Hand-over note after the visit to a contract machining firm.

They run their machines themselves, pay for every repair, and want parts loaded and deburred at night. They need a six-axis industrial robot arm on its own stand. Similar shops would bring us to 1,500 a year.

- Payload 35 kg. Moments from the load: 51 N m about the fourth and fifth axes, 31 N m about the sixth.
- Reach 1,442 mm, base axis to wrist centre. Shoulder axis 650 to 850 mm above the floor, to suit the machine doors.
- The base turns at least ±150°.
- Speeds, base to flange: 180, 180, 230, 370, 370 and 600°/s, the last also while the fifth axis moves.
- Returns to a taught point within ±0.05 mm from the same side.
- Tool face to ISO 9409-1-63-4-M6, with 30 mm clear through its centre for hose and lead. Near the hand: 24 V, one input, one output, air at 5 bar.
- Four M20 floor anchors on a 320 mm square. The foot stays within 420 mm square; plugs may overhang behind.
- At most 280 kg with stand, for their forklift route.
- Coolant everywhere: IP67.
- Our cabinet gives 200 V servo power through two size 10B connectors. The arm must not drop when power fails.
- A wrong program that turns the base too far must not lead to a dear repair.
- Their fitters must be able to change any motor on site.
- Each arm is accepted by tracing shapes on a touch tablet. Supply the tracing tool: it forgives 4 mm of height error, presses with 2.5 N at most, and the tool face also carries an acceleration sensor with an M6 stud.

They will pay about €26,000 without the cabinet.

We have machining, gear cutting, sheet metal, welding, moulding and painting in house or nearby, several foundries and forges, and the usual drive and bearing suppliers.

The designer's answer:

I begin with the arm stretched level. The load's 51 N m at 350 N puts its centre 146 mm beyond the fifth axis. The links give the reach: 75 mm from J1 to J2, 640 to J3, then 195 up and 700 along, so 75 + 640 + √(195² + 700²) = 1,442 mm. J2 then sees 350 N × 1.51 m = 530 N m from the load and, by my estimate of the links' masses, about 450 from the arm. J3 sees 305 from the load and roughly 105 from elbow, forearm and wrist. A shoulder at 450 mm above the arm's foot and a stand of 300 bring it to 750 mm.

**Motors, and a way past them for the cables**

At J1 the simplest drive is a motor upright on the axis, but it blocks the only protected way up for the cables. I hang the 2.5 kW motor inside the base, 92 mm off the axis. A spur pair of 21 and 71 teeth, module 2, drives a hollow cycloidal reducer of 36.75 to 1. A steel tube of 38.1 mm bore goes up the middle. J3 repeats this in small: module 1.5, a 34 to 1 reducer and a tube of 25.4 mm bore.

At J2 a hollow drive would need another spur pair and tube. I put a 3 kW motor straight on a solid-centred reducer of 141 to 1 and let the harness swing round the shoulder in a closed PUR jacket. This costs an exposed loop, but saves a gear stage.

Rated torque at the joint is motor torque × ratio × efficiency. J1: 8 × 124.25 × 0.8 = 795 N m. J2: 9.5 × 141 × 0.85 = 1,138, against about 980 needed, so I leave out a balancer. J3: 4.8 × 115 × 0.79 = 435, but its reducer is rated at 412, against about 410 needed. That leaves nothing in hand. Every motor has a spring-applied brake.

**A hand hung on one side**

Hose and lead must run through the flange. A fork would hold the hand on both sides, but adds a second cheek and bearing and closes the side from which hoses are threaded. I end the forearm's tube in an open mouth and carry on with a beam on one side. The 31 N m about J6 lets the load's centre lie 89 mm to the side, which is 149 mm from the J5 bearing's middle; with the 146 mm forward it is at most 209 mm away. For these 350 × 0.209 = 73 N m I take a crossed roller bearing 60 × 90.

J6's drive must pass through J5. A further cycloidal reducer in a head 110 mm across would have to be hollow and small, and dear. Bought high-ratio hypoid sets give 41 to 1 at J5 in one mesh, with a ring open in the middle for J6's cross shaft. Behind that shaft, bevels of 17 and 34 teeth turn the flange and leave a 36 mm passage. J4 also uses a hypoid pair: the pinion ends before it reaches the axis, so a cable tube fits there, the same piece as at J1. The price decides for these sets, at some loss in efficiency.

J4 gives 2.4 × 62 × 0.75 = 111 N m against 51. J5 gives 1.9 × 63.2 × 0.63 = 75 against at most 67, since the torque in J6's cross shaft, 31 / 2 = 16, can add to the load's 51. J6 gives 1.3 × 34 × 0.77 = 34 against 31. The J4 pinion's thrust at the 279 N m peak is 279 / 0.032 m = 8.7 kN. Two taper roller bearings 32004 take it, and a lock nut clamps them.

**Castings where the shapes are closed**

Upper arm, elbow, forearm, wrist body and tilting housing are sand-cast in A356 and heat-treated to T6. Die casting would want dear tools for 1,500 a year, and its steel cores cannot leave closed rooms such as the upper arm's. Even if J2's whole 2,504 N m peak acted at the upper arm's narrowest section, 120 × 82 mm with 8 mm walls, it would bend at about 30 MPa, against some 60 in fatigue. Twelve M10 bolts on a 120 mm circle hold the arm to J2: 2,504 / 0.06 / 12 = 3.5 kN each, carried by friction (52 kN of preload × 0.1 = 5.2), with heavy washers on the aluminium.

The base is grey iron, since no axis has to lift it. The turret is ductile iron, as its horns take the J2 stop's blows. A saddle and a gusset tie its 18 mm cheek to a 24 mm table.

The shop's own spur gears are 16MnCr5, hobbed and case-hardened, with bores and shaft seats ground. I cut each one thin to allow for growth in the quench; grinding the teeth would cost more on every arm. Covers are cast or turned aluminium on die-cut NBR gaskets. Cable brackets are laser-cut and bent. The stand is two plasma-cut plates welded to 12 inch pipe, its top faced after welding.

For a crash at J1, a lug on the turret meets a 24 mm mild steel pin, 144 mm from the axis. The 1,988 N m peak gives 13.8 kN. With a lever of 24 mm that is 244 MPa, just past the 225 at which S235 this thick starts to yield, though a round bar carries 1.7 times that moment before it folds. So the pin holds against the motor and bends in a crash. It is bonded in, to be renewed.

**Wires that twist**

Power, signals and air enter by a panel behind the base, where four C cells keep the encoders' counts. Through J1, J3 and J4 the wires run loose between ties, so each twists on its own. At J4, 200° over about 230 mm is some 870° per metre, which the chosen pairs must still prove in a test. The air hose has rotary fittings beyond J3 and J4. The forearm's mouth has an M12 socket and an air outlet for the tool.

The tracing tool is a milled holder with a sprung stylus, 5 mm of travel at 0.5 to 2 N, over a bent aluminium bracket. The acceleration sensor screws into the flange beside it.

**Building and repairing it**

Assembly runs outward from the base. J1's motor and reducer go in, then turret, J2, upper arm, elbow and J4 spindle, then the forearm. The wrist is built and shimmed on the bench and held by four M6 bolts. The harness is threaded while the base is open from below; then the glands are potted and the covers closed. The J2, J3 and J4 motors come out from under their covers. J1's comes out downward, so the arm must be lifted off its stand, by two M16 eyes, with a third sling round the arm to keep it upright. Nobody may reach under it while it hangs, so four steel posts, 32 mm thick and 230 long, hang ready under the stand's top. With the arm held aside, they are screwed into the threads of the foot bolts; the arm is then set down on them and bolted with the same four bolts before the slings go slack. The floor plate drops onto the stand, which leaves 223 mm, and the motor needs 205 to clear the base. As the stand stays anchored, the arm cannot tip: even stretched level, with no load and some 550 N m about the base, it pulls only 550 / 0.424 = 1.3 kN on one post. The posts must still be tried under its weight. For J5 and J6 the wrist comes off first, so that the drive shafts can be drawn.

**Against the brief**

- Moments: met at J4, 111 N m against 51. J5 and J6, with about 10% in hand on estimated efficiencies and no allowance for heat in the closed forearm, are not shown; the makers of the hypoid sets and motors must still confirm them. Payload at full reach: to be tested, since J3's reducer has nothing in hand on estimated masses. The parts must be weighed first; above 412 − 305 = 107 N m from them, it needs a larger one. The reducers' makers must still confirm the peaks, which are 2 to 2.5 times rated torque.
- Reach 1,442 mm and shoulder at 750 mm: met.
- Base turn: met, ±170°.
- Speeds: met at 205, 205, 260, 415, 415 and 880°/s, within the motors' 5,000 rpm, which allows J3 30,000 / 115 = 261. With J5 at full speed against it, J6 falls to (30,000 − 17 × 415) / 34 = 675°/s, still above 600.
- Repeatability: to be tested. From the other side, J1's spur backlash alone gives up to 0.2 / 71 / 36.75 × 1,442 = 0.11 mm at full reach.
- Tool face: met, with 36 mm clear. 24 V, signals and air near the hand: met, 299 mm behind the wrist's centre.
- Anchors and foot: met, 320 and 380 mm square.
- Mass: to be weighed, at an estimated 259 kg with the service posts.
- IP67: to be tested.
- Cabinet supply and connectors: met, 200 V and two 10B. Holding without power: brakes on all six motors, to be tested under load; their torque must be specified, J2's at 980 / 141 = 7 N m or more.
- Crash at the base's stop: open. At full reach and speed the load alone brings ½ × 35 × 5.7² = 570 J, and bending the pin by a radian takes only 520. A stronger stop must be worked out with the arm's mass, then tested.
- Motors changed on site: possible for all six, but J1 needs a hoist and the four service posts, and the arm must be propped before J2's or J3's comes out, and the hand before J4's comes out or the wrist comes off, since each then loses its brake. To be tested with their fitters.
- Tracing tool: met, 5 mm and 2 N; the sensor has its M6 thread.
- Deburring at night: its forces and hours must be asked of the buyer.
- Volume: the processes suit 1,500 a year. Price: not costed. Sand castings, unground spur teeth, hypoid sets and the shared cable tube serve it.

These weak spots stay open. The J4 pinion's neck bends at an estimated 720 MPa at peak torque, so working moves must stay below about 170 N m and the peak is kept for emergency stops; the neck must be thickened or the drive's peak cut. J4 has no hard stop, while its wires have little twist to spare; one that allows more than a turn must be added. The harness is one piece with potted ends, so damage to the shoulder loop means replacing all of it, with the arm on the service posts and the base open from below; plugs at the loop must be designed, or the buyer's view sought.

design.py (build123d, millimetres) builds the pieces and their assembly, and ends with product, the parts list, where each made piece names the folder of its shop programs. Its other words: bodies: what moves as one, the first standing still; joins: how the copies of a body hold; joints: a tree, each at 0 in the pose drawn; couples: gears, screws, belts and cables; order: each copy with the way it comes from, and how far; show: about six seconds of the product at work; stands: false if it is held, hung or bolted down; mounted: what a wall, door or bench holds; yearly: how many are made in a year; spec: the ratings, loads, sizes and flows of such a product; drives: what moves each axis; tools: tool points with their payload; harnesses: wires and cables with their ends, holds and runs, cut to length. Part 1 of 5:

FILE: design.py
import functools
import math
from bisect import bisect
from collections import namedtuple
from itertools import accumulate

from build123d import *


# ---------------------------------------------------------------- Axes
# Each link has its own frame: x forward, y to the robot's left, z up.
STAND_H = 300
SHOULDER_X, SHOULDER_Z = 75, 450
UPPER_ARM_L, ELBOW_Z, FOREARM_L, FLANGE_X = 640, 195, 700, 75
POSE = {"J1": 2.5, "J2": 18.5, "J3": 19.5, "J4": 0, "J5": 68, "J6": 0}
RANGE = {"J1": (-170, 170), "J2": (-95, 145), "J3": (-218, 85), "J4": (-200, 200), "J5": (-145, 145), "J6": (-270, 270)}

BASE = Pos(0, 0, STAND_H) * Rot(0, 0, -90)
TURRET = BASE * Rot(0, 0, POSE["J1"])
ARM = TURRET * Pos(SHOULDER_X, 0, SHOULDER_Z) * Rot(0, POSE["J2"], 0)
ELBOW = ARM * Pos(0, 0, UPPER_ARM_L) * Rot(0, POSE["J3"], 0)
FOREARM = ELBOW * Pos(0, 0, ELBOW_Z) * Rot(POSE["J4"], 0, 0)
WRIST = FOREARM * Pos(FOREARM_L, 0, 0) * Rot(0, POSE["J5"], 0)
FLANGE = WRIST * Rot(POSE["J6"], 0, 0)

# ---------------------------------------------------------------- Sketching helpers
X, Y, Z = Vector(1, 0, 0), Vector(0, 1, 0), Vector(0, 0, 1)
DRAFT = math.tan(math.radians(1.5))


def at_x(x):
    """The plane across x, drawn in (y, z)."""
    return Plane.YZ.offset(x)


def at_y(y):
    """The plane across y, drawn in (x, z)."""
    return Plane.XZ.offset(-y)


def at_z(z):
    return Plane.XY.offset(z)


def at_depth(depth):
    return at_z(-depth)


def axis_of(at):
    return at(1).origin - at(0).origin


def spot(at, level, place=(0, 0), way=1, spin=0.0):
    """A place on a plane, with z along its axis (way -1: against it) and x turned by spin."""
    return Location(Plane(at(level).from_local_coords(place), at(0).from_local_coords(polar(1, spin)) - at(0).origin, axis_of(at) * way))


def polar(r, angle, centre=(0, 0)):
    return centre[0] + r * math.cos(math.radians(angle)), centre[1] + r * math.sin(math.radians(angle))


def bolt_circle(d, count, first=0.0, centre=(0, 0)):
    return [polar(d / 2, first + 360 * k / count, centre) for k in range(count)]


def turned(corners, angle):
    """Points or corners turned about the origin."""
    c, s = polar(1, angle)
    return [(u * c - v * s, u * s + v * c, *rest) for u, v, *rest in corners]


def about(centre, places):
    return [(centre[0] + u, centre[1] + v, *rest) for u, v, *rest in places]


def oblong(u0, u1, v0, v1, r):
    return [(u0, v0, r), (u1, v0, r), (u1, v1, r), (u0, v1, r)]


def both_sides(half):
    """An outline that is symmetric about v = 0, from its upper corners."""
    return half + [(u, -v, r) for u, v, r in reversed(half) if v]


def hull(circles):
    """The outline round (u, v, radius) circles, listed anticlockwise."""
    normals = [math.degrees(math.atan2(b[1] - a[1], b[0] - a[0]) - math.acos((a[2] - b[2]) / math.dist(a[:2], b[:2]))) for a, b in zip(circles, circles[1:] + circles[:1])]
    halves = [(after - before) % 360 / 2 for before, after in zip(normals[-1:] + normals, normals)]
    return [(*polar(c[2] / math.cos(math.radians(half)), after - half, c), c[2]) for c, after, half in zip(circles, normals, halves)]


def inset(corners, by, least=2.0):
    """An outline of (u, v, radius) corners, listed anticlockwise, moved inward."""
    out = []
    for a, b, c in zip(corners[-1:] + corners, corners, corners[1:] + corners[:1]):
        n1, n2 = (Z.cross(Vector(q[:2]) - Vector(p[:2])).normalized() for p, q in ((a, b), (b, c)))
        moved = Vector(b[:2]) + (n1 + n2) * (by / (1 + n1.dot(n2)))
        out.append((moved.X, moved.Y, b[2] and max(b[2] - math.copysign(1, n1.cross(n2).Z) * by, least)))
    return out


def corner_arcs(corners):
    """Start, middle and end of the arc at each corner."""
    arcs = []
    for a, b, c in zip(corners[-1:] + corners, corners, corners[1:] + corners[:1]):
        tip = Vector(b[:2])
        back, on = (Vector(a[:2]) - tip).normalized(), (Vector(c[:2]) - tip).normalized()
        half = math.acos(back.dot(on)) / 2
        arcs.append((tip + back * (b[2] / math.tan(half)), tip + (back + on).normalized() * (b[2] / math.sin(half) - b[2]), tip + on * (b[2] / math.tan(half))))
    return arcs


def outline(corners, plane=Plane.XY):
    """The sketch of an outline with rounded corners, or of a circle of that diameter."""
    if not isinstance(corners, list):
        return plane * Face(Wire.make_circle(corners / 2))
    arcs, edges = corner_arcs(corners), []
    for corner, arc, following in zip(corners, arcs, arcs[1:] + arcs[:1]):
        edges += [Edge.make_three_point_arc(*arc)] if corner[2] else []
        edges.append(Edge.make_line(arc[2], following[0]))
    return plane * Face(Wire(edges))


def drafted(corners, at, start, end, draft=DRAFT):
    """The two sections of a block that narrows from start to end."""
    return [outline(corners, at(start)), outline(inset(corners, abs(end - start) * draft), at(end))]


def between(corners, at, start, end, place=(0, 0)):
    """Sketch, length and direction of an extrusion from one level to another."""
    return at(start) * Pos(*place) * outline(corners), abs(end - start), axis_of(at) * (end - start)


def chamfered(steps):
    """A turned profile from (diameter, z, chamfer if any) corners."""
    out = []
    for a, b, c in zip(steps[-1:] + steps, steps, steps[1:] + steps[:1]):
        toward = lambda p: (b[0] + 2 * b[2] * ((p[0] > b[0]) - (p[0] < b[0])), b[1] + b[2] * ((p[1] > b[1]) - (p[1] < b[1])))
        out += [toward(a), toward(c)] if len(b) > 2 else [b]
    return out


def sleeve(bore, d, z0, z1, edge=0.5):
    return chamfered([(bore, z0, edge), (d, z0, edge), (d, z1, edge), (bore, z1, edge)])


def half_section(steps, at=at_z, centre=(0, 0)):
    """Sketch and axis of a revolve, from (diameter, place along the axis, radius if rounded) corners."""
    origin, way = at(0).from_local_coords(centre), axis_of(at)
    plane = Plane(origin, at(0).x_dir, at(0).x_dir.cross(way))
    return outline([(s[0] / 2, s[1], s[2] if len(s) > 2 else 0) for s in steps], plane), Axis(origin, way)


def level_edges(part, plane):
    """The edges that lie in a plane."""
    return [e for e in part.edges() if all(abs(plane.to_local_coords(e @ t).Z) < 1e-3 for t in (0, 0.5, 1))]


def section(x, y0, y1, z0, z1, n, mid):
    """A full, rounded section across x; both halves lean in from mid by the draft."""
    y, half, edges = (y0 + y1) / 2, (y1 - y0) / 2, []
    for high in (z1 - mid, z0 - mid):
        lean = DRAFT * abs(high)
        turns = [k * math.pi / 400 for k in range(401)]
        rise = [abs(math.sin(t)) ** (2 / n) if 0 < k < 400 else 0 for k, t in enumerate(turns)]
        fine = [Vector(x, y + (half - lean * r) * math.copysign(abs(math.cos(t)) ** (2 / n), math.cos(t)), mid + high * r) for t, r in zip(turns, rise)]
        run = [0, *accumulate((b - a).length for a, b in zip(fine, fine[1:]))]
        spots = [(bisect(run, s := run[-1] * k / 12) - 1, s) for k in range(1, 12)]
        points = [fine[0], *(fine[i] + (fine[i + 1] - fine[i]) * ((s - run[i]) / (run[i + 1] - run[i])) for i, s in spots), fine[-1]]
        ways = [Vector(0, -lean, way * high).normalized() * (run[-1] / 12) for way in (1, -1)]
        edges.append(Edge.make_spline(points, ways, parameters=list(range(13)), scale=False))
    return Face(Wire(edges))


# ---------------------------------------------------------------- Machined features
# A cut runs along the axis of its planes from mouth to floor. Kinds: "tap" (blind), "thread" (tapped through),
# "drill" (through), "ream", "spot" (flat counterbore), "seat" (bored, with a lead-in), "gland" (the same for an O-ring, led in at 30 degrees),
# "recess" (round) and "pocket" (outline).
Cut = namedtuple("Cut", "kind at mouth floor size places", defaults=([(0, 0)],))
PITCH = {3: 0.5, 4: 0.7, 5: 0.8, 6: 1, 8: 1.25, 10: 1.5, 12: 1, 14: 1, 16: 2, 25: 1.5, 36: 1.5, 44: 1.5}  # M12, M14 and those from M25 up are fine
CLEAR = {3: 3.4, 4: 4.5, 5: 5.5, 6: 6.6, 8: 9, 10: 11, 16: 18}
COUNTERBORE = {4: 8, 5: 10, 6: 11, 8: 15}
LEAD_IN = {"seat": (0.5, 45), "gland": (0.7, 30)}  # width, degrees from the axis
GASKET_T, GAP = 1, 0.8  # a gasket, free and squeezed
J4_GASKET_T, J4_GAP, LIMITER = 2, 1.5, (5.3, 8)  # the J4 cover's is thicker, and squeezed down to a steel ring round each screw
SLIP, SHAFT_FIT, SEAT_FIT = 0.06, 0.01, 0.01  # what a pilot is under its seat, a k5 journal over its bearing's bore, and an M7 seat under its bearing


def reamer_drill(d):
    return round(d) - (0.2 if d < 13 else 0.5)


def witness(at, face, floor, radii, angle, centre=(0, 0)):
    """A radial notch. The two of a joint stand in line at its zero, for mastering"""
    return Cut("pocket", at, face, floor, about(centre, turned(oblong(*radii, -1.7, 1.7, 1.65), angle)))


def machine(cuts):
    """Takes the cuts out of the piece that is being built."""
    down = (Align.CENTER, Align.CENTER, Align.MAX)
    for cut in cuts:
        depth, way = abs(cut.mouth - cut.floor), math.copysign(1, cut.mouth - cut.floor)
        if cut.kind == "pocket":
            extrude(*between(cut.size, cut.at, cut.mouth, cut.floor), mode=Mode.SUBTRACT)
            continue
        with Locations(*[spot(cut.at, cut.mouth, place, way, 7) for place in cut.places]):
            Cylinder(cut.size / 2, depth, align=down, mode=Mode.SUBTRACT)
            if cut.kind == "tap":
                Cylinder(round(cut.size - PITCH[cut.size], 1) / 2, depth + 2 * PITCH[cut.size], align=down, mode=Mode.SUBTRACT)
            if cut.kind == "ream":
                Cylinder(reamer_drill(cut.size) / 2, depth + 1, align=down, mode=Mode.SUBTRACT)
            if cut.kind in LEAD_IN:
                width, angle = LEAD_IN[cut.kind]
                Cone(cut.size / 2 - width, cut.size / 2 + width, 2 * width / math.tan(math.radians(angle)), align=down, mode=Mode.SUBTRACT)


# ---------------------------------------------------------------- Drives
# Servo motors: flange face at z = 0, shaft along +z. Shoulder and tip are measured from the flange.
Motor = namedtuple("Motor", "square flange pcd screw spigot body cap_d length shaft shoulder tip end_screw watts rated peak amps grams")
BIG = Motor(130, 13, 145, 8, 110, 130, 84, 165, 19, 15, 32, 6, 2500, 8, 24, 11, 9600)  # J1
BIG_LONG = BIG._replace(body=148, cap_d=64, length=170, watts=3000, rated=9.5, peak=28.6, amps=13, grams=11000)  # J2
MID = Motor(100, 9, 115, 8, 80, 118, 72, 150, 14, 13, 26, 5, 1500, 4.8, 14.3, 8, 5600)  # J3
SMALL = Motor(80, 7, 90, 5, 70, 92, 60, 116, 11, 14.5, 25.5, 4, 750, 2.4, 7.2, 4, 2900)  # J4
TINY = Motor(60, 7, 70, 4, 50, 90, 40, 112, 11, 6, 18, 0, 400, 1.3, 3.8, 2.6, 1600)  # J6
TINY_LONG = TINY._replace(body=112, length=134, watts=600, rated=1.9, peak=5.7, amps=4.2, grams=2200)  # J5
SPIGOT_L, O_CORD, BRAKE_L = 5, 2.5, 30
KEY = {9: (3, 1.4), 11: (4, 1.8), 14: (5, 2.3), 19: (6, 2.8)}  # DIN 6885: width, depth in the hub
KEYS = {"Cross shaft": (14, 75, 91), "J4 wheel": (14, -95.7, -85.7), "Drive shaft": (11, 1, 11)}  # the shaft's diameter, and the key's ends along it
COUPLING_D, COUPLING_L, COUPLING_HUB = 34, 27, 12  # a disc coupling between each wrist motor and its shaft
CLAMP_SEAT, CLAMP_SCREWS = 5, [(-11, z) for z in (COUPLING_HUB / 2, COUPLING_L - COUPLING_HUB / 2)]  # across the slits of its hubs

# Cycloidal reducers with their own main bearings and output seal: mounting face at z = 0, output along +z.
Reducer = namedtuple("Reducer", "d pcd screw spigot flange height out_d out_pcd out_count out_screw pilot ratio rated grams")
J1_RV = Reducer(240, 220, 8, 200, 26, 58, 180, 156, 12, 10, 130, 36.75, 980, 17500)
J2_RV = Reducer(220, 202, 8, 182, 27, 50, 150, 120, 12, 10, 90, 141, 1225, 13500)
J3_RV = Reducer(160, 146, 6, 132, 24, 45, 112, 88, 12, 8, 64, 34, 412, 5800)
PILOT_L, PILOT_SEAT, GEAR_Z = 4, 4.5, -16  # a pilot stays clear of its seat's floor, so that the bolting face closes
DOWELS = {"Foot": (12, 30), "Output": (8, 20), "Spindle": (6, 16), "Plate": (6, 16), "Wrist": (6, 16), "Hub": (5, 30), "Tool": (6, 16), "Bracket": (5, 12)}  # ISO 2338
TIGHT, EASY = -0.02, 0.02  # a dowel's holes
# Their hollow input sleeves and cable tubes
Hollow = namedtuple("Hollow", "pilot pcd screw flange tube bore collar length seal")
J1_HOLLOW = Hollow(58, 74, 6, 88, 45, 38.1, 56, 112, (45, 60, 8))
J3_HOLLOW = Hollow(40, 54, 5, 66, 30, 25.4, 37, 91, (30, 42, 7))
COLLAR_T = 4

# Spur stages: module, teeth of pinion and wheel, the wheel's width; the pinion is 2 wider.
Stage = namedtuple("Stage", "module pinion wheel width")
J1_STAGE, J3_STAGE, J4_STAGE = Stage(2, 21, 71, 16), Stage(1.5, 21, 71, 12), Stage(1.25, 20, 62, 10)
WRIST_STAGES = {"J5": Stage(1, 24, 37, 10), "J6": Stage(1, 30, 34, 10)}
BACKLASH = {2: 0.1, 1.5: 0.09, 1.25: 0.07, 1: 0.05}  # by module: what each spur gear is hobbed thin, since its teeth grow in the quench and are not ground
# Shims (bore, diameter) set the hypoid and bevel meshes and clamp the bearings; they are picked from 0.2 to 0.8 thick at assembly.
SHIM, SHIMS = 0.5, {"J4 bearing shim": (108, 114.8), "J4 spindle shim": (90.1, 99), "Gear shim": (15.1, 21), "Wrist pinion shim": (28, 34.8), "J5 pinion shim": (35, 41.8),
                    "J4 pinion shim": (20.1, 28), "J5 bearing shim": (85.8, 89.8), "Roller bearing shim": (72, 75.8), "Inner ring shim": (60.1, 65)}
# High-ratio hypoid sets: axial module, starts of the pinion, teeth of the ring, the pinion's offset (positive: left-handed) and pitch diameter,
# the ring's toothed band, how far before the ring's axis the pinion's thread begins and ends, the chamfer of its nose, and the radius that leads its root out into the shank.
Hypoid = namedtuple("Hypoid", "module starts teeth offset pinion_d band thread nose relief")
HYPOIDS = {"J4": Hypoid(1.6, 2, 40, -25, 19, (78, 104), (30, 49.5), 0.5, 2), "J5": Hypoid(1.4, 1, 41, 25.5, 17, (66, 85), (21.5, 37), 3, 3),
           "J6": Hypoid(1.1, 3, 45, 18, 12.5, (54, 70), (20, 33.5), 0.5, 2)}
FLANKS, LAPPED, RUN_OUT = {1: 10, -1: 30}, 0.02, 0.2  # pressure angles toward the pinion's nose and its shank; backlash of a lapped pair; from the thread to its radius
BEVEL, STUB = Stage(2, 17, 34, 10), 0.8  # the addendum in modules
BEARINGS = {"6804": (20, 32, 7), "30202": (15, 35, 11.75), "32004": (20, 42, 15), "71818": (90, 115, 13), "RB6013": (60, 90, 13), "RA6008": (60, 76, 8)}
TAPER_WIDTHS = {"30202": (11, 10), "32004": (15, 12)}  # ISO 355: cone and cup
J4_TAPER, CROSS_TAPER = "32004", "30202"  # the bearings of the J4 pinion and of the cross shaft


def centres(stage):
    return stage.module * (stage.pinion + stage.wheel) / 2


def step_of(stage):
    return stage.wheel / stage.pinion


def ratio_of(h):
    return h.teeth / h.starts


def case_bolts(rv, spin=0.0, centre=(0, 0)):
    """Sixteen places; a hollow reducer leaves out the two over the motor's pinion."""
    places = bolt_circle(rv.pcd, 16, spin + 11.25, centre)
    return places if rv is J2_RV else places[1:-1]


def output_bolts(rv):
    return bolt_circle(rv.out_pcd, rv.out_count, 180 / rv.out_count)


def output_dowel(rv):
    return [(rv.out_pcd / 2, 0)]


def dowel_holes(name, fit, at, face, way, places):
    """Reamed for half the dowel's length; way leads into the piece."""
    d, length = DOWELS[name]
    return Cut("ream", at, face, face + way * (length / 2 + (fit == EASY)), d + fit, places)


def key_plan(name):
    """A key's outline across x, and the levels of its foot and its top."""
    d, *ends = KEYS[name]
    width, depth = KEY[d]
    top = d / 2 + depth - 0.3
    return oblong(-width / 2, width / 2, *ends, width / 2 - 0.05), top - width, top


def keyseat(name):
    plan, foot, top = key_plan(name)
    return Cut("pocket", at_x, top, foot, plan)


def motor_bolts(motor, centre=(0, 0), spin=0.0):
    return bolt_circle(motor.pcd, 4, 45 + spin, centre)


# A sealed opening: the lid's outline, the opening, the screws' places and their thread.
Lid = namedtuple("Lid", "outer inner screws m")

# ---------------------------------------------------------------- Stand
STAND_FOOT, STAND_FOOT_T, STAND_TOP, STAND_TOP_T, STAND_HOLE = 380, 19.05, 346, 24, 200
COLUMN_D, COLUMN_WALL = 323.85, 6.35  # 12 inch pipe
COLUMN_L = STAND_H - STAND_FOOT_T - STAND_TOP_T
ANCHORS = [(x, y) for x in (-160, 160) for y in (-160, 160)]
# Four posts carry the arm above its stand while the base is open from below; until then they hang under the stand's top, beside the column.
SERVICE_POST, POST_RACK = (32, 230, 22), [(x, y) for x in (-155, 155) for y in (-108, 108)]  # diameter, length, M16 stud

# ---------------------------------------------------------------- Base
FOOT, FOOT_T, BASE_TOP, STEP_TOP, J1_FACE = 343, 25, 192, 208, 234
FOOT_PLAN = oblong(-FOOT / 2, FOOT / 2, -FOOT / 2, FOOT / 2, 22)
FOOT_BOLTS = [(x, y) for x in (-150, 150) for y in (-150, 150)]
FOOT_DOWELS = [(120, 157), (-120, -157)]
BASE_PLAN = both_sides([(157, 92, 16), (88, 160, 16), (-88, 160, 16), (-157, 92, 16)])
NECK_D, STEP_D = 250, 286
LABEL_ANGLE, LABEL_W = 52, 50  # the sloping pad for the rating plate
EYE_Y, EYE_Z, EYE_THREAD = 164, 202, 30  # a milled flat and a thread in each side for a lifting eye DIN 580 M16: collar 35, shank 27
PANEL_X, BOX_W, BOX_TOP, FLOOR_Z = -245, 106, 202, 11  # the connector box behind the base
LOBE_X, LOBE_R, LOBE_TOP, LOBE_Y = 22, 102, 276, (-171, -124)
J1_DECK, J1_PLUG_X, J1_PLUGS = (186, 199), 113, [(-42, 221), (42, 221)]  # each grease room has an inlet and an outlet
J1_MOTOR_AT = (-centres(J1_STAGE), 0)
# The J1 stop is a pin of mild steel: it holds the motor's torque, bends in a crash, and is then renewed.
STOP_AT, STOP_BOSS_Z, STOP_PIN = (0, 144), 278, (24, 84, 50)  # diameter, length, depth in the boss
ZERO_PIN, ZERO_PIN_AT = 6, (0, -147)  # at J1's zero a gauge pin drops through the turret's lug into the lobe
FLOOR = Lid(both_sides([(156, 91, 10), (87, 159, 10), (-87, 159, 10), (-142, 105, 12), (PANEL_X, 105, 4)]),
            both_sides([(144, 86, 10), (82, 147, 10), (-82, 147, 10), (-137, 93, 10), (PANEL_X + 19, 93, 8)]),
            [(x, y * side) for x, y in ((150, 60), (60, 153), (-60, 153), (-160, 99), (PANEL_X + 9, 60)) for side in (1, -1)], 5)
PANEL = Lid(oblong(-100, 100, 14, 188, 8), oblong(-84, 84, 30, 172, 10), [(y, z) for y in (-92, 0, 92) for z in (22, 101, 180) if (y, z) != (0, 101)], 5)
PANEL_T, SHEET_T = 6.35, 1.9
PANEL_IN, PANEL_OUT = PANEL_X - GAP, PANEL_X - GAP - PANEL_T
POWER_AT, SIGNAL_AT, BATTERY_AT, BOARD_AT, AIR_AT, EARTH_AT = (35, 150), (35, 86), (-50, 130), (-48, 66), (55, 42), (10, 48)
HAN_CUT, HAN_SCREWS = oblong(-32, 32, -17.5, 17.5, 3), [(u, v) for u in (-41.5, 41.5) for v in (-16, 16)]  # Han 10B bulkhead housing
BATTERY_CUT, BATTERY_SCREWS = oblong(-29.5, 29.5, -29.5, 29.5, 14), [(u, v) for u in (-30, 30) for v in (-30, 30)]
BATTERY_SEAL, BATTERY_FLANGE, BATTERY_LID = Lid(oblong(-35, 35, -43, 43, 4), BATTERY_CUT, BATTERY_SCREWS, 3), 3, 4
BOX_SCREWS, BOX_HEAD_ROOM = [(0, -36.5), (0, 36.5)], 6.5  # they hold the battery box while its lid is off
BOARD, BOARD_T, BOARD_LIFT, BOARD_HOLES = 62, 1.6, 8, [(u, v) for u in (-26, 26) for v in (-26, 26)]
BOARD_PLUGS = {"J1": (0, -22), "J2": (0, 22), "J3": (-21, 0), "J4": (21, 0)}  # controller, arm, J1 encoder, battery
BRACKET_W, BRACKET_FOOT, BRACKET_H, BRACKET_HOLES = 26, 24, 46, [(16, -7), (16, 7)]  # cable bracket
TIE_Z, PANEL_STUD, MOUTH_STUD = 36, 13, 20
# Beyond J3 and J4 the cables are tied along the axis, far from the joint, so that they twist over a long stretch.
# Such a bracket: width, height, its foot's holes, and the places on its upright of ties and air swivels. Each tie passes two closed slots.
AxialBracket = namedtuple("AxialBracket", "width height holes ties swivels")
ELBOW_TIES = AxialBracket(80, 109, [(16, -15), (16, 15)], [(-10, 102), (29, 50)], [(-29, 99)])
FOREARM_TIES = AxialBracket(BRACKET_W, 42, BRACKET_HOLES, [(0, 35), (0, 26)], [])
TIE_EYE, TIE_BRIDGE, SWIVEL_M, SWIVEL_PORT = (3, 5), 6, 10, (20, 0, 9)  # a slot's width and length; the mouth of the swivel's turning port
CEILING_Z = J1_DECK[0] - 5
BASE_BRACKET = spot(at_z, CEILING_Z, (80, 50), -1)

# ---------------------------------------------------------------- Turret and shoulder cover
J2_AXIS = (SHOULDER_X, SHOULDER_Z)
TABLE_Z, TABLE_SEAT, CHEEK_Y, CHEEK_MID, SADDLE_Y = (J1_FACE + J1_RV.height, 316), 305.5, (-66, -48), -57, -88
TABLE_PLAN = [(95, CHEEK_MID, 0), (91, 83.5, 80), (-91, 83.5, 80), (-95, CHEEK_MID, 0), (-93.5, SADDLE_Y, 0), (93.5, SADDLE_Y, 0)]
J1_LUG = [(-7, -158, 4), (7, -158, 4), (21, SADDLE_Y + 2, 0), (-21, SADDLE_Y + 2, 0)]
TABLE_BOLTS, SADDLE_BOLTS = [p for p in output_bolts(J1_RV) if p[1] > -30], [p for p in output_bolts(J1_RV) if p[1] < -70]  # sunk under the cover; in the saddle's notch
DRUM = [(-46, 318, 26), (196, 318, 112), (196, 562, 118), (-46, 562, 112)]
DRUM_FAR = [(-40, 324, 26), (190, 324, 100), (190, 538, 102), (-40, 538, 96)]
DRUM_END = [(240, 76, 0), (72, 147, 160), (-80, 154, 0)]  # seen from above: the bevel toward the front
COVER_WALL, COVER_LIP = 5, 7
SHOULDER = Lid([(-58, 318, 14), (208, 318, 100), (208, 574, 130), (-58, 574, 124)], inset(DRUM, COVER_WALL),
               [(175, 353), (202, 445), (166, 532), (107, 564.5), (72, 568), (39, 565), (-17.5, 533.5), (-52, 450), (-52, 345)], 5)
SEAL_Z = (324, 330)  # the gasket's lower run lies on the machined part of the cheek, under a lip of the cover
SHOULDER_SEAL = SHOULDER._replace(outer=[(-58, SEAL_Z[0], 14), (208, SEAL_Z[0], 91), *SHOULDER.outer[2:]], inner=[(-41, SEAL_Z[1], 14), (191, SEAL_Z[1], 100), *SHOULDER.inner[2:]])
# The rubber boot fills the cover's notch round the cables; both are wedges, so that only the cover's screws squeeze it
BOOT_H, BOOT_BORE, BOOT_NOSE, BOOT_TAPER, BOOT_SQUEEZE = 15, 34, 25, 0.11, 0.7
BUFFER, STOP_BOLT = (28, 21), (16, 25)  # a rubber cap, and the bolt under it that takes the blow
J2_BUFFER_R, OVERRUN = 126, 1.5
J2_STOPS = [90 - end - way * (OVERRUN + math.degrees(math.asin(BUFFER[0] / 2 / J2_BUFFER_R))) for end, way in zip(RANGE["J2"], (-1, 1))]
# The saddle round the foot of the J2 reducer ties the cheek to the table, and its two horns are the stops of J2.
SADDLE = [(-95, 316, 10), (-95, 293, 0), (95, 293, 0), (95, 314, 8), (*polar(140, J2_STOPS[1], J2_AXIS), 3), (*polar(111, J2_STOPS[1], J2_AXIS), 0), (SHOULDER_X, 338, 0),
          (36, 347, 0), (36, 321, 12), (-36, 321, 12), (*polar(111, J2_STOPS[0], J2_AXIS), 0), (*polar(146, J2_STOPS[0], J2_AXIS), 5)]
CHEEK_FOOT = [(-95.5, 316, 10), (-95.5, 292.5, 0), (95.5, 292.5, 0), (95.5, 313.5, 8), (142, 324, 0), (-50, 470, 0), (-88.5, 418, 6)]
GUSSET_X, GUSSET_TOP = -57, (-88, 412)  # the gusset behind the cover: its front as cast, and its top on the cheek
BUSH_D, J1_BUNDLE = 44, 16
OUTLET_AT, OUTLET_D, OUTLET_L = (-16, 345), 28, 80  # where the cable loop leaves the turret
TURRET_BRACKET = spot(at_y, CHEEK_Y[1], (-15, 385), spin=180)
J2_PLUGS, J2_GREASE_Y = bolt_circle(152, 2, 90, J2_AXIS), CHEEK_Y[1] - 10
# The loop round J2 runs in a closed PUR jacket. Each end of it passes a gland's seal and ends in a plug of resin, which fills the gaps between the wires.
GLAND_M, GLAND_L, GLAND_STUD, GLAND_BORE, POT_D, POT_ENDS = 25, 26, 9, 12.5, 19, (-7, 14)

# ---------------------------------------------------------------- Upper arm
# Sections: (z, half width, outer y, inner y)
ARM_ROWS = [(0, 98, -156, -100), (80, 80, -161, -97), (160, 68, -171, -93), (240, 64, -177, -91), (320, 62, -178, -92),
            (400, 60, -178, -96), (480, 61, -177, -103), (560, 66, -174, -112), (640, 77, -172, -117)]
ARM_PARTING, ARM_FULLNESS, ARM_WALL = -134, 5, 8
LOW_HUB_D, LOW_HUB_Y, TOP_HUB_D, TOP_HUB_Y = 204, (-166, -95), 162, (-180, -110)
J2_OUT, DISH_D, DISH_Y, TOP_WEB_Y = CHEEK_Y[0] - J2_RV.height, 150, -132, -122
ARM_LID = Lid(144, 112, bolt_circle(128, 6), 5)
HOOD_Y, HOOD_Z, HOOD_L, HOOD_AXIS = TOP_HUB_Y[0], 205, 104, 19
HOOD = Lid(oblong(-30, 30, 0, HOOD_L, 6), oblong(-13, 13, 12, HOOD_L - 10, 8), [(x, z) for x in (-24, 24) for z in (18, HOOD_L - 14)], 5)
HOOD_WINDOW, HOOD_SCREWS = [(x, z + HOOD_Z, r) for x, z, r in HOOD.inner], [(x, z + HOOD_Z) for x, z in HOOD.screws]
J3_BUFFER_R, ARM_EARTH_AT, LUG_T = 100, (23, UPPER_ARM_L + 12), 1
WEB_HOLE, TIE_POST_L, TIE_POSTS, HUB_TIE_AT = 25, 40, [(-14, -22), (14, -22)], (0, -44)  # from J3: a plate on two posts holds the cables before they turn into the joint
BUSHES = {"Tube bush": (J1_HOLLOW.bore, 44, 12, 2), "J3 tube bush": (J3_HOLLOW.bore, 31, 12, 3.5), "Web bush": (WEB_HOLE, 31, 7, 3.5)}  # hole, flange, length, radius of the mouth
ARM_PAD_Y, ARM_PADS = -88.5, [(x, z) for x in (-28, 28) for z in (275, 320)]
ARM_RIB = [(-103, 275, 0), (-89.3, 275, 0), (-89.3, 325, 0), (-97.5, 440, 30), (-103, 462, 0)]  # up from each pair of pads
ARM_BUFFERS = [(-90, (0, J2_BUFFER_R)), (-106, (0, UPPER_ARM_L - J3_BUFFER_R))]

# ---------------------------------------------------------------- Elbow
J4_AXIS = (0, ELBOW_Z)
J3_SLANT, J4_SLANT = 45, 50  # the J3 motor lies behind and below its axis; the J4 motor points down to the left
SNOUT = Plane((0, 0, ELBOW_Z), X, (0, *polar(-1, -J4_SLANT)))
J3_FACE, J3_DECK, WELL_TOP, ELBOW_WALL = TOP_HUB_Y[1] + J3_RV.height, (-35, -23), 52, 8
ELBOW_REAR, ELBOW_FRONT, SNOUT_FACE, PAD_Z = 96, 254, 96, ELBOW_Z + 89
J3_MOTOR_AT, J3_BRACKET_AT, *J3_PLUGS = turned([(-centres(J3_STAGE), 0), (18, -10), (8, -38), (8, 38)], J3_SLANT)
WELL = Lid(turned(oblong(-138, 76, -70, 70, 30), J3_SLANT), turned(oblong(-125, 63, -57, 57, 17), J3_SLANT),
           turned([(u, v) for u in (-100, -30, 40) for v in (-64, 64)], J3_SLANT), 5)
WELL_CORNERS = turned(oblong(-108, 46, -40, 40, 30), J3_SLANT)
KEEL = hull([(*WELL_CORNERS[0][:2], 32), (7, 7, 87), (205, 125, 30), (150, 138, 15), (7, 7, 87), (*WELL_CORNERS[3][:2], 32)])
KEEL_TOP = hull([*WELL_CORNERS[:2], (150, 105, 20), (135, 124, 15), *WELL_CORNERS[2:]])
# The head's sections: (x, radius, top, half width and corner radius of the top, the snout's upper and lower edge)
HEAD_ROWS = [(ELBOW_REAR, 63, 66, 6, 54, 58, -82), (114, 69, 87, 28, 22, 58, -82), (184, 86, 87, 26, 44, 58, -82),
             (222, 87, 88, 4, 80, 58, -82), (ELBOW_FRONT, 85, 86, 3, 80, 58, -42)]
PAD, PAD_HOLES = oblong(116, 182, -36, 36, 6), [(x, y) for x in (124, 168) for y in (-26, 26)]
J3_LUG_Y, J3_LUG_ENDS = J3_FACE - 33, (RANGE["J3"][1] - 75.5, RANGE["J3"][0] + 255.5)
J3_LUG = hull([(*polar(J3_BUFFER_R, J3_LUG_ENDS[0]), 9), (*polar(J3_BUFFER_R + 4, sum(J3_LUG_ENDS) / 2), 9), (*polar(J3_BUFFER_R, J3_LUG_ENDS[1]), 9)])
ELBOW_BRACKET = spot(at_y, J3_DECK[1], J3_BRACKET_AT, spin=J3_SLANT)
J4_BEARING_X, J4_WALL_X, J4_ROOM_D, J4_REAR_SEAL, J4_FRONT_SEAL = 225, (175, 187), 108, (45, 80, 10), (100, 120, 12)
J4_PINION_AT, J4_SEAL_MOUTH = (200.5, HYPOIDS["J4"].offset), 168.5
J4_MOTOR_AT = (J4_PINION_AT[0] - centres(J4_STAGE), J4_PINION_AT[1])
CARTRIDGE_A, CARTRIDGE_L, CARTRIDGE_D, CARTRIDGE_PCD, SPUR_FLOOR = 57, 26, 48, 58, 68
CARTRIDGE_FLANGE_D, CARTRIDGE_FLANGE_T, CONE_ROOM_D, CONE_ROOM_FLOOR = 70, 10, 40, 44
J4_CONES = (54, 86)  # the back faces of the pinion's taper roller bearings
J4_WHEEL_A, J4_HUB_D, J4_HUB_L = 80, 30, 10.5  # where the wheel's teeth begin, and its hub
J4_NUT_M, J4_NUT_D, J4_NUT_L = 12, 22, 5.4  # the lock nut that clamps wheel and bearings on the pinion and takes its thrust
SPUR_ROOM = hull([(J4_PINION_AT[0], J4_PINION_AT[1] - 0.5, 42), (J4_PINION_AT[0], J4_PINION_AT[1] + 0.5, 42), (*J4_MOTOR_AT, 17)])
PLATE_T, PLATE_SCREWS, WIRE_WAY = 9.53, [(126, -71), (168, -71), (230, 22), (112, 23)], oblong(126, 172, 25, 44, 8)
PLATE_TOP, PLATE_DOWELS, PLATE_PLUG_AT = SNOUT_FACE + PLATE_T, [(147, -71), (205, 32)], (216, -8)
SNOUT_PLAN = [(ELBOW_REAR, -82, 12), (222, -82, 24), (ELBOW_FRONT, -42, 24), (ELBOW_FRONT, 58, 10), (ELBOW_REAR, 58, 10)]
# One corner of the cover lies deep in the keel: its screw is longer, and bears on a seat above the keel's wall
SNOUT_SCREWS, CORNER_SCREW_AT, CORNER_SEAT = [(108, 47), (243, 47), (244, -38), (217, -73)], (104.5, -73.5), 41
SNOUT_LID = Lid(SNOUT_PLAN, [(101, -57.5, 7), (120.5, -77, 7), (200, -77, 7), (236, -46, 7), (238, 36, 7), (226, 52, 7), (126, 52, 7), (101, 29, 7)], [*SNOUT_SCREWS, CORNER_SCREW_AT], 5)
SNOUT_RIM = PLATE_TOP + J4_GAP
SNOUT_COVER = [(SNOUT_RIM, SNOUT_PLAN), (114, inset(SNOUT_PLAN, 0.3)),
               (160, [(97.5, -80, 11), (198, -77, 14), (210, -44, 14), (208, 52, 10), (100, 52, 30)]),
               (229, [(103, -71, 16), (188, -71, 14), (195, -52, 14), (195, 28, 14), (103, 28, 24)])]
PLUG_HUMP, PLUG_ROOM, PLUG_HUMP_TOP = oblong(97.5, 162, 24, 67, 8), oblong(118, 155, 31, 60, 2), 163  # over the J4 motor's plugs
REAR_LID = Lid(120, 90, bolt_circle(104, 6), 5)
RING_D, RING_L, RING_SCREWS = 166, 27, bolt_circle(142, 8)
J4_PLUG_AT, J4_PLUG_LEVEL = (195, -16), 84

# ---------------------------------------------------------------- Forearm
ROOT_X, SPINDLE_END, ROOT_WALL_X, BOX_START, BOX_END, BEAM_END = 282, 285, 299, 302, 526, 572
TUBE_R, BOX_FACE, BEAM_SIDE, FOREARM_WALL = 68, -88, -14, 5.5
MOUTH_X, MOUTH_LEAN, MOUTH_BLEND = 446, (-0.25, 0.3), (-30, 60)  # the tube is cut off aslant in y and z, and its edge sweeps into the beam: y, radius
WAIST_X, WAIST, LIP_X = 551, 2.5, 561  # the beam narrows, and flares to a lip at the wrist
CROSS_WALL_X, FRONT_WALL_X, WRIST_MOTOR_X, CRADLE_Y = (394, 401), 556, 480, -27
ROOT_PCD, TOOL_SOCKET_AT, TOOL_AIR_AT = 64, (16, 38), (0, -14)
FOREARM_BRACKET = spot(at_x, CROSS_WALL_X[0], (2, 6), -1)
ROOT_BOLTS, ROOT_DOWELS, J4_GEAR_DOWELS = bolt_circle(ROOT_PCD, 8), bolt_circle(82, 2, 22.5), bolt_circle(ROOT_PCD, 2, 22.5)
J4_GEAR_SCREWS = [place for k, place in enumerate(bolt_circle(ROOT_PCD, 8, 22.5)) if k % 4]
SIDE_LID = Lid(oblong(BOX_START, BOX_END, -TUBE_R, TUBE_R, 5), oblong(BOX_START + 11, BOX_END - 11, FOREARM_WALL - TUBE_R, TUBE_R - FOREARM_WALL, 5),
               [(x, z) for x in (BOX_START + 5.5, BOX_END - 5.5) for z in (-50, 0, 50)], 4)
EAR_X, EAR_Z, EAR_HALF = 359, 62, 6  # a screw in each long side keeps the gasket squeezed
EAR_SCREWS = [(EAR_X, EAR_Z), (EAR_X, -EAR_Z)]
EAR = [(EAR_X + way * EAR_HALF, z, r) for way in (1, -1) for z, r in ((TUBE_R - FOREARM_WALL, 0), (EAR_Z - EAR_HALF, 2))[::way]]
SIDE_SEAL = SIDE_LID._replace(inner=both_sides([SIDE_LID.inner[2], *EAR, SIDE_LID.inner[3]]), screws=SIDE_LID.screws + EAR_SCREWS)
SIDE_STEP_X, BEAM_PLUGS = 410, [(533, 40), (535, 19), (548, -24)]
# The J5 ring lies inboard of its pinion and the J6 ring outboard of its own; the pinions are staggered, so that each clears the other ring by 1 or more.
WRIST_PINIONS, WRIST_MOTOR_Z = {"J5": (-81.5, HYPOIDS["J5"].offset), "J6": (-87.25, -HYPOIDS["J6"].offset)}, 31
WRIST_MOTORS = {j: (y + math.sqrt(centres(WRIST_STAGES[j]) ** 2 - (WRIST_MOTOR_Z - abs(z)) ** 2), math.copysign(WRIST_MOTOR_Z, z)) for j, (y, z) in WRIST_PINIONS.items()}
CRADLE_T, CRADLE_FOOT, CRADLE_H, CRADLE_SCREWS = 10, 6, 61, [(WRIST_MOTOR_X + 19, z) for z in (-53, 0, 53)]
CRADLE_DOWELS = [(CRADLE_SCREWS[0][0], z) for z in (-36, 36)]
CRADLE_PLAN = [(0, -87.5, 0), (CRADLE_T, -87.5, 0), (CRADLE_T, CRADLE_Y - CRADLE_FOOT, 0), (26, CRADLE_Y - CRADLE_FOOT, 0), (26, CRADLE_Y, 0), (CRADLE_T, CRADLE_Y, 0), (CRADLE_T, -22, 0), (0, -22, 0)]
SHAFT_X, SHAFT_SEAL = WRIST_MOTOR_X + TINY.shoulder + COUPLING_L - COUPLING_HUB, (20, 28, 4)

# ---------------------------------------------------------------- Wrist
WRIST_JOINT = both_sides([(-17, 0, 0), (-18.5, 52, 9), (-91, 67, 10), (-109.5, 34, 20), (-110.5, 0, 0)])
WRIST_EAR_X, GEAR_FLOOR, KEEPER_L = 584, 593, 8
# Round each pinion: its two taper roller bearings, the thread of the ring that preloads them and takes their thrust, the diameters of its wheel's room and its head's tunnel, and where the bore ends.
PinionBore = namedtuple("PinionBore", "bearing keeper room tunnel end")
PINION_BORES = {"J5": PinionBore("32004", 44, 45, 22, 652), "J6": PinionBore("30202", 36, 38, 18, 650)}
KEEPER_LOCKS = [(y - PINION_BORES[j].keeper / 2, (GEAR_FLOOR + KEEPER_L / 2, z)) for j, (y, z) in WRIST_PINIONS.items()]  # where a set screw bears on each ring
PINION_CONES = {j: (GEAR_FLOOR + KEEPER_L + BEARINGS[bore.bearing][2], bore.end - SHIM - BEARINGS[bore.bearing][2]) for j, bore in PINION_BORES.items()}  # the bearings' back faces
WRIST_BOLTS, WRIST_DOWELS = [(y, z * side) for y, z in ((-26, 44), (-81, 58)) for side in (1, -1)], [(-27, 18), (-27, -18)]
NECK_ROWS = [(600, -110.3, -31, 57), (611, -110, -44, 53), (626, -109.8, -52.5, 51.5), (652, -109.5, -55.5, 51), (FOREARM_L, -99, -59, 47)]  # x, outer y, inner y, half height
J5_AXIS, HEAD_D, HEAD_Y, WRIST_ROOM_D, RING_ROOM = (FOREARM_L, 0), 110, (-102, -57), 72, (86, -76)
CAP_D, CAP_T, CAP_PCD, CAP_SEAL = 96, 8, 85, (65, 72, 4)
WRIST_LID = Lid(CAP_D, WRIST_ROOM_D, bolt_circle(CAP_PCD, 6), 4)
J5_STOP_AT, *J5_CAP_SCREWS = bolt_circle(100, 8, 180)
J5_STOP_BOLT, J5_BUFFER, J5_LUG_HALF = (6, 20), (13, 7), 20  # the tilting housing's lug meets the buffer at 148 degrees
TILT_D, TILT_X, TILT_FACE, HUB_PILOT, HUB_PCD, HUB_L = 96, (6, 50), -48, 40, 50, 18.5
HUB_END, HUB_SCREWS, HUB_DOWELS = TILT_FACE - HUB_L, bolt_circle(HUB_PCD, 8, -22.5), bolt_circle(HUB_PCD, 2, 90)
TILT_BOSS = [(-33, -32.5, 32), (TILT_X[1], -34.5, 0), (TILT_X[1], 34.5, 0), (-33, 32.5, 32)]
CROSS_CONES, CROSS_END, TAIL_D = (40.5, 73), 92.5, KEYS["Cross shaft"][0]  # the cross shaft, measured from J6: the bearings' back faces and its end
# Grease ports: planes, levels of the spot face and of the room behind it, place. New grease crosses the spur room from below, runs from each hypoid mesh
# through the J6 ring's web to the cover's plugs, and from the bevel pinion round the bevel wheel to the hand's far side
PORT_M, PORT_FACE = 6, 12
WRIST_PORTS = [(at_z, side * face, side * room, place) for side in (1, -1) for face, room, place in ((55.5, 40, (582, -54)), (45, 24, (663, -83)))]
TILT_PORTS = [(at_x, -31.5, -17, (-35, 0)), (at_y, 45.5, 33, (26, 0))]
LINER_D, LINER_SEAL, CROWN_BORE, CROWN_PCD, CROWN_X = 40, (40, 47, 4), 44, 51, (15.6, 44)
ZERO_MARKS = {"J2": 270, "J3": sum(J3_LUG_ENDS) / 2, "J4": 292.5, "J5": 247.5, "J6": 270}  # where the witness notches lie
TOOL_PCD, TOOL_RIM, TOOL_BORE, TOOL_PIN = 63, 80, 40, 6  # ISO 9409-1-63-4-M6
TOOL_BOLTS, TOOL_PIN_AT = bolt_circle(TOOL_PCD, 4, 45), (-TOOL_PCD / 2, 0)

# ---------------------------------------------------------------- Demonstration tool
BAR_T, BAR_W, BAR_BEND, BAR_R, BAR_FLATS = 6.35, 86, 44, 8, (46, 114, 80)
BAR_SLOT, BAR_HOLE, BAR_PINS = (34, 52, 27), (30, 30), [(-46, 28), (-46, -28)]  # the slot starts from the axis; the rest is measured from the far end
HOLDER_X, HOLDER_BAR, HOLDER_W, HOLDER_FOOT, HOLDER_H, STYLUS = 27, (34.925, 63.5), 28, 6, 95, (8, 40, 25)  # stylus: diameter, free length, depth
STYLUS_TRAVEL = 5


def at_snout(a):
    """The plane across the J4 motor, a from the forearm's axis."""
    return SNOUT.offset(-a)


def at_brow(b):
    """The plane along the J4 motor, b above the forearm's axis."""
    return Plane(SNOUT.origin, X, SNOUT.y_dir).offset(b)


# ---------------------------------------------------------------- Castings: outer shapes and cored rooms
@functools.cache
def base_skin():
    with BuildPart() as skin:
        loft(drafted(BASE_PLAN, at_z, 0, BASE_TOP), ruled=True)
        fillet(level_edges(skin, at_z(BASE_TOP)), 9)
        loft(drafted(FOOT_PLAN, at_z, 0, FOOT_T + 2), ruled=True)
        loft(drafted(oblong(-55, 70, LOBE_Y[1] - 15, -92, 5), at_z, BASE_TOP - 5, J1_FACE - 2), ruled=True)
        revolve(*half_section([(0, 180), (STEP_D + 2, 180), (STEP_D, STEP_TOP, 5), (NECK_D + 2, STEP_TOP, 5), (NECK_D, J1_FACE), (0, J1_FACE)]))
        loft(drafted(oblong(-49, 49, STOP_AT[1] - 26, STOP_AT[1] + 26, 24), at_z, 20, STOP_BOSS_Z, 0.022), ruled=True)
        loft([outline(turned(oblong(100, reach, -half, half, 4), LABEL_ANGLE), at_z(z)) for z, reach, half in ((BASE_TOP - 2, 164, LABEL_W / 2 + 2), (J1_FACE - 3, 126, LABEL_W / 2))], ruled=True)
        with BuildPart() as box:
            plan = lambda half, z: outline(oblong(PANEL_X, -60 - half / 2, -half, half, 0), at_z(z))
            loft([plan(BOX_W, 0), plan(BOX_W - 4, BOX_TOP)], ruled=True)
            fillet([e for e in level_edges(box, at_z(BOX_TOP)) if (e @ 0.5).X > PANEL_X + 1], 9)
        with BuildPart() as lobe:
            lean, (y0, y1) = 5, LOBE_Y
            side = [(LOBE_X - LOBE_R - lean, 5, 0), (LOBE_X + LOBE_R + lean, 5, 0), (LOBE_X + LOBE_R, LOBE_TOP, LOBE_R), (LOBE_X - LOBE_R, LOBE_TOP, LOBE_R)]
            extrude(*between(side, at_y, y0, y1))
            extrude(*between([(y0, 0, 0), (y1, 0, 0), (y1 - lean, LOBE_TOP + 1, 0), (y0 + lean, LOBE_TOP + 1, 0)], at_x, -200, 200), mode=Mode.INTERSECT)
            fillet([e for e in lobe.edges() if abs((e % 0.5).Y) < 0.5 and (e @ 0.5).Z > 10], 7)
    return skin.part


@functools.cache
def base_room():
    with BuildPart() as room:
        loft(drafted(FLOOR.inner, at_z, -10, J1_DECK[0] - 5), ruled=True)
        fillet(level_edges(room, at_z(J1_DECK[0] - 5)), 2.5)
        extrude(*between(PANEL.inner, at_x, PANEL_X - 10, PANEL_X + 25))
        extrude(*between(J1_HOLLOW.tube - 3, at_z, J1_DECK[0] - 10, J1_FACE))
        revolve(*half_section([(0, J1_DECK[1] + 2), (164, J1_DECK[1] + 2, 3), (166, J1_FACE + 10), (0, J1_FACE + 10)]))
    return room.part


@functools.cache
def turret_skin():
    (z0, z1), (y0, y1) = TABLE_Z, CHEEK_Y
    with BuildPart() as skin:
        for plan in (SHOULDER.outer, CHEEK_FOOT):
            loft([outline(plan, at_y(y0)), outline(inset(plan, -0.3), at_y(CHEEK_MID)), outline(plan, at_y(y1))], ruled=True)
        extrude(*between(TABLE_PLAN, at_z, z0, z1))
        extrude(*between(J1_LUG, at_z, z0, z1))
        loft(drafted(SADDLE, at_y, y0, SADDLE_Y), ruled=True)
        with BuildPart():
            (x, z), heel, toe = GUSSET_TOP, TABLE_PLAN[3][0], TABLE_PLAN[2][1]
            extrude(*between(TABLE_PLAN, at_z, z1, z))
            for origin, outward in (((0, CHEEK_MID, z), -Y), ((GUSSET_X, CHEEK_MID, z), (1, DRAFT, 0.11)),
                                    ((x, CHEEK_MID, z), (0, z - z1 - 2, toe - CHEEK_MID)), ((x, CHEEK_MID, z), (-1, DRAFT, (x - heel) / (z - z1 - 10)))):
                split(bisect_by=Plane(origin, z_dir=outward), keep=Keep.BOTTOM)
    return skin.part


@functools.cache
def drum(wall=0.0):
    """The shoulder cover's body, or the room in it."""
    start = CHEEK_Y[1] + GAP - (10 if wall else 0)
    with BuildPart() as skin:
        loft([outline(inset(DRUM, wall or 0.3), at_y(start)), outline(inset(DRUM_FAR, wall), at_y(170))], ruled=True)
        extrude(*between(inset([(240, -120, 0), *DRUM_END, (-80, -120, 0)], wall), at_z, 300, 600), mode=Mode.INTERSECT)
        fillet([e for e in skin.edges() if min((e @ 0).Y, (e @ 1).Y) > 60 and e.length < 200], 17 - wall)
    return skin.part


@functools.cache
def arm_shank(wall=0.0):
    along = Plane((0, 0, 0), Z, Y)
    with BuildPart() as skin:
        loft([along * section(z, wall - w, w - wall, y0 + wall, y1 - wall, ARM_FULLNESS, ARM_PARTING) for z, w, y0, y1 in ARM_ROWS])
    return skin.part

@functools.cache
def arm_skin():
    with BuildPart() as skin:
        add(arm_shank())
        for d, (y0, y1), z in ((LOW_HUB_D, LOW_HUB_Y, 0), (TOP_HUB_D, TOP_HUB_Y, UPPER_ARM_L)):
            revolve(*half_section([(0, y0), (d - 3, y0, 7), (d, ARM_PARTING + 0.3), (d - 2, y1, 3), (0, y1)], at_y, (0, z)))
        loft(drafted(oblong(-33, 33, HOOD_Z - 3, HOOD_Z + HOOD_L + 3, 9), at_y, HOOD_Y + 14, HOOD_Y), ruled=True)
        for y, place in ARM_BUFFERS:
            revolve(*half_section([(0, y - 12), (34, y - 12), (30, y), (0, y)], at_y, place))
        for place in ARM_PADS:
            revolve(*half_section([(0, ARM_PAD_Y - 7), (26, ARM_PAD_Y - 7), (20, ARM_PAD_Y), (0, ARM_PAD_Y)], at_y, place))
        for x, _ in ARM_PADS[::2]:
            with BuildPart():
                extrude(*between(ARM_RIB, at_x, x - 12, x + 12))
                extrude(*between([(x - 11, -104, 0), (x + 11, -104, 0), (x + 3, -89, 0), (x - 3, -89, 0)], at_z, 0, UPPER_ARM_L), mode=Mode.INTERSECT)
    return skin.part


@functools.cache
def arm_room():
    with BuildPart() as room:
        add(arm_shank(ARM_WALL))
        extrude(*between([(-200, 104, 0), (-130, 104, 0), (-106, 144, 0), (-80, 144, 0), (-80, 500, 0), (-124, 518, 0), (-124, 610, 0), (-200, 610, 0)], at_x, -100, 100), mode=Mode.INTERSECT)
        for x, z in HOOD_SCREWS:
            revolve(*half_section([(0, HOOD_Y), (22, HOOD_Y), (16, HOOD_Y + 18, 3), (0, HOOD_Y + 18)], at_y, (x, z)), mode=Mode.SUBTRACT)
        for y, place in ARM_BUFFERS:
            revolve(*half_section([(0, y - 41), (32, y - 41, 6), (44, y), (0, y)], at_y, place), mode=Mode.SUBTRACT)
        extrude(*between(ARM_LID.inner - 5, at_y, TOP_WEB_Y - 2.5, TOP_HUB_Y[0] - 10, (0, UPPER_ARM_L)))
        extrude(*between(HOOD_WINDOW, at_y, HOOD_Y + 30, HOOD_Y - 10))
    return room.part


def head_section(radius, top, flat, corner, upper, lower):
    """A section of the elbow's head: round about J4, and drawn out into the snout."""
    edges = turned([(SNOUT_FACE, lower + 3, 3), (SNOUT_FACE, upper - 3, 3)], -J4_SLANT)
    return [(y, z + ELBOW_Z, r) for y, z, r in hull([*edges, (flat, top - corner, corner), (-flat, top - corner, corner), (0, 0, radius)])]


@functools.cache
def elbow_keel(wall=0.0):
    with BuildPart() as skin:
        loft([outline(inset(KEEL, wall + 2), at_y(J3_FACE + wall)), outline(inset(KEEL, wall), at_y(0)), outline(inset(KEEL_TOP, 1.7 * wall), at_y(WELL_TOP - 2 * wall))], ruled=True)
    return skin.part


@functools.cache
def elbow_skin():
    with BuildPart() as skin:
        loft([outline(head_section(*row), at_x(x)) for x, *row in HEAD_ROWS], ruled=True)
        add(elbow_keel())
        loft(drafted(inset(PAD, -3), at_z, PAD_Z - 10, PAD_Z, 0.3), ruled=True)
        loft(drafted(J3_LUG, at_y, J3_FACE, J3_LUG_Y), ruled=True)
        extrude(*between(inset(SNOUT_PLAN, -3), at_snout, SNOUT_FACE, 200), mode=Mode.SUBTRACT)
        extrude(*between(oblong(ELBOW_REAR - 3, ELBOW_FRONT + 3, 30, 70, 0), at_snout, SNOUT_FACE, 120), mode=Mode.SUBTRACT)
    return skin.part


@functools.cache
def elbow_room():
    """The dry room: the J3 motor's well, and the cables' way from there to the J4 tube and the J4 motor."""
    with BuildPart() as room:
        add(elbow_keel(ELBOW_WALL))
        extrude(*between(turned(oblong(-160, 52, -100, 100, 0), J3_SLANT), at_y, -70, 60), mode=Mode.SUBTRACT)
        extrude(*between(J3_RV.d + 12, at_y, -70, J3_DECK[1] + 3), mode=Mode.SUBTRACT)
        extrude(*between(oblong(ELBOW_REAR + 15, 165, -34, 16, 10), at_z, 100, ELBOW_Z))
        extrude(*between(150, at_x, J4_WALL_X[0] - 3, ELBOW_FRONT, J4_AXIS), mode=Mode.SUBTRACT)
        extrude(*between(inset(SPUR_ROOM, -8), at_snout, SPUR_FLOOR - 9, 120), mode=Mode.SUBTRACT)
        extrude(*between(76, at_snout, 30, SPUR_FLOOR, J4_PINION_AT), mode=Mode.SUBTRACT)
        extrude(*between(inset(SNOUT_PLAN, -10), at_snout, SNOUT_FACE - 15, 200), mode=Mode.SUBTRACT)
        extrude(*between(WELL.inner, at_y, J3_DECK[1] + 2.5, WELL_TOP + 10))
        extrude(*between(REAR_LID.inner, at_x, ELBOW_REAR - 10, J4_SEAL_MOUTH, J4_AXIS))
        extrude(*between(oblong(126, 168, 25, 44, 8), at_snout, 10, SNOUT_FACE + 10))
    return room.part


def beyond_mouth(z):
    """The outline of what is cut off the tube, at a height."""
    (beam, radius), side = MOUTH_BLEND, TUBE_R + 2
    x = lambda y: MOUTH_X + MOUTH_LEAN[0] * y + MOUTH_LEAN[1] * z
    return [(x(beam), beam, radius), (BEAM_END, beam, 0), (BEAM_END, side, 0), (x(side), side, 0)]


@functools.cache
def forearm_skin():
    box = both_sides([(BEAM_SIDE, 0, 0), (BEAM_SIDE - 1.5, TUBE_R, 11), (BOX_FACE - 1, TUBE_R, 0.5), (BOX_FACE - 2.5, 32, 20), (BOX_FACE - 3.2, 0, 0)])
    with BuildPart() as skin:
        with BuildSketch(at_x(BOX_START - 3)):
            Circle(TUBE_R)
            Rectangle(-BOX_FACE, 2 * TUBE_R, align=(Align.MAX, Align.CENTER))
        extrude(amount=210)
        loft([outline(beyond_mouth(z), at_z(z)) for z in (-TUBE_R - 2, TUBE_R + 2)], ruled=True, mode=Mode.SUBTRACT)
        for side in (1, -1):
            split(bisect_by=Plane((BOX_START - 2, 0, 0), z_dir=(-1, 0, side * DRAFT)), keep=Keep.BOTTOM)
        extrude(*between(2 * TUBE_R, at_x, ROOT_X, BOX_START))
        extrude(*between(box, at_x, 400, BOX_END - 6))
        loft([outline(box, at_x(BOX_END - 6)), outline(inset(WRIST_JOINT, WAIST), at_x(WAIST_X)), outline(WRIST_JOINT, at_x(LIP_X))], ruled=True)
        extrude(*between(WRIST_JOINT, at_x, LIP_X, BEAM_END))
    return skin.part


@functools.cache
def forearm_room():
    """The motors' room, open to the side."""
    half, floor = TUBE_R - FOREARM_WALL, BEAM_SIDE - 6
    with BuildPart() as room:
        extrude(*between(SIDE_LID.inner, at_y, floor, BOX_FACE - 12))
        fillet(level_edges(room, at_y(floor)), 4)
        extrude(*between(2 * half - 3, at_x, BOX_START + 12, CROSS_WALL_X[0]))
        extrude(*between(ROOT_PCD + 16, at_x, ROOT_WALL_X, CROSS_WALL_X[0]))
        loft([outline(oblong(-75, floor - 1, -58, 58, 8), at_x(BOX_END - 18)), outline(oblong(-80, -27, -45, 45, 20), at_x(FRONT_WALL_X))], ruled=True)
        extrude(*between(oblong(WRIST_MOTOR_X + CRADLE_T + 2, BOX_END - 19, -TUBE_R, TUBE_R, 0), at_y, BEAM_SIDE, CRADLE_Y - 2), mode=Mode.SUBTRACT)
        for place in EAR_SCREWS:
            extrude(*between(square(2 * EAR_HALF, 2), at_y, floor, BOX_FACE - 12, place), mode=Mode.SUBTRACT)
    return room.part


@functools.cache
def forearm_mouth():
    with BuildPart() as room:
        extrude(*between(2 * (TUBE_R - FOREARM_WALL), at_x, CROSS_WALL_X[1], 490))
        split(bisect_by=at_y(BEAM_SIDE + 0.5), keep=Keep.BOTTOM)
    return room.part


@functools.cache
def wrist_skin():
    neck = lambda y0, y1, half: both_sides([(y1, 0, 0), (y1 - 1.7, half, 9), (y0 + 15, half, 14), (y0 + 0.8, 33, 16), (y0, 0, 0)])
    with BuildPart() as skin:
        extrude(*between(WRIST_JOINT, at_x, BEAM_END, WRIST_EAR_X))
        loft([outline(WRIST_JOINT, at_x(WRIST_EAR_X)), *(outline(neck(*row), at_x(x)) for x, *row in NECK_ROWS)], ruled=True)
        revolve(*half_section([(0, HEAD_Y[0]), (CAP_D + 3, HEAD_Y[0]), (HEAD_D, RING_ROOM[1], 40), (HEAD_D, HEAD_Y[1]), (0, HEAD_Y[1])], at_y, J5_AXIS))
    return skin.part


@functools.cache
def tilt_skin():
    x0, x1 = TILT_X
    with BuildPart() as skin:
        extrude(*between(TILT_BOSS, at_y, TILT_FACE, -15))
        split(bisect_by=Plane((x0, -LINER_D / 2 - 0.3, 0), z_dir=(-0.02, 1, 0)), keep=Keep.BOTTOM)
        fillet([e for e in skin.edges() if min((e @ 0).Y, (e @ 1).Y) > -25 and (e @ 0.5).X < x1 - 1], 8)
        revolve(*half_section([(0, x0), (78, x0, 4), (TILT_D - 2.5, x0 + 10, 10), (TILT_D - 0.5, x1), (0, x1)], at_x))
    return skin.part


def shell(rows, at, wall, edge, past=10):
    """A cover's body through (level, outline) rows with its crown's edge rounded, or, with wall, the room in it."""
    way = math.copysign(1, rows[-1][0] - rows[0][0])
    rows = [(level, inset(corners, wall, edge)) for level, corners in rows]
    if wall:
        rows = [(rows[0][0] - way * past, inset(rows[0][1], -past * DRAFT)), *rows[1:-1], (rows[-1][0] - way * wall, rows[-1][1])]
    with BuildPart() as body:
        loft([outline(corners, at(level)) for level, corners in rows], ruled=True)
        fillet(level_edges(body, at(rows[-1][0])), max(edge - wall, 2))
    return body.part
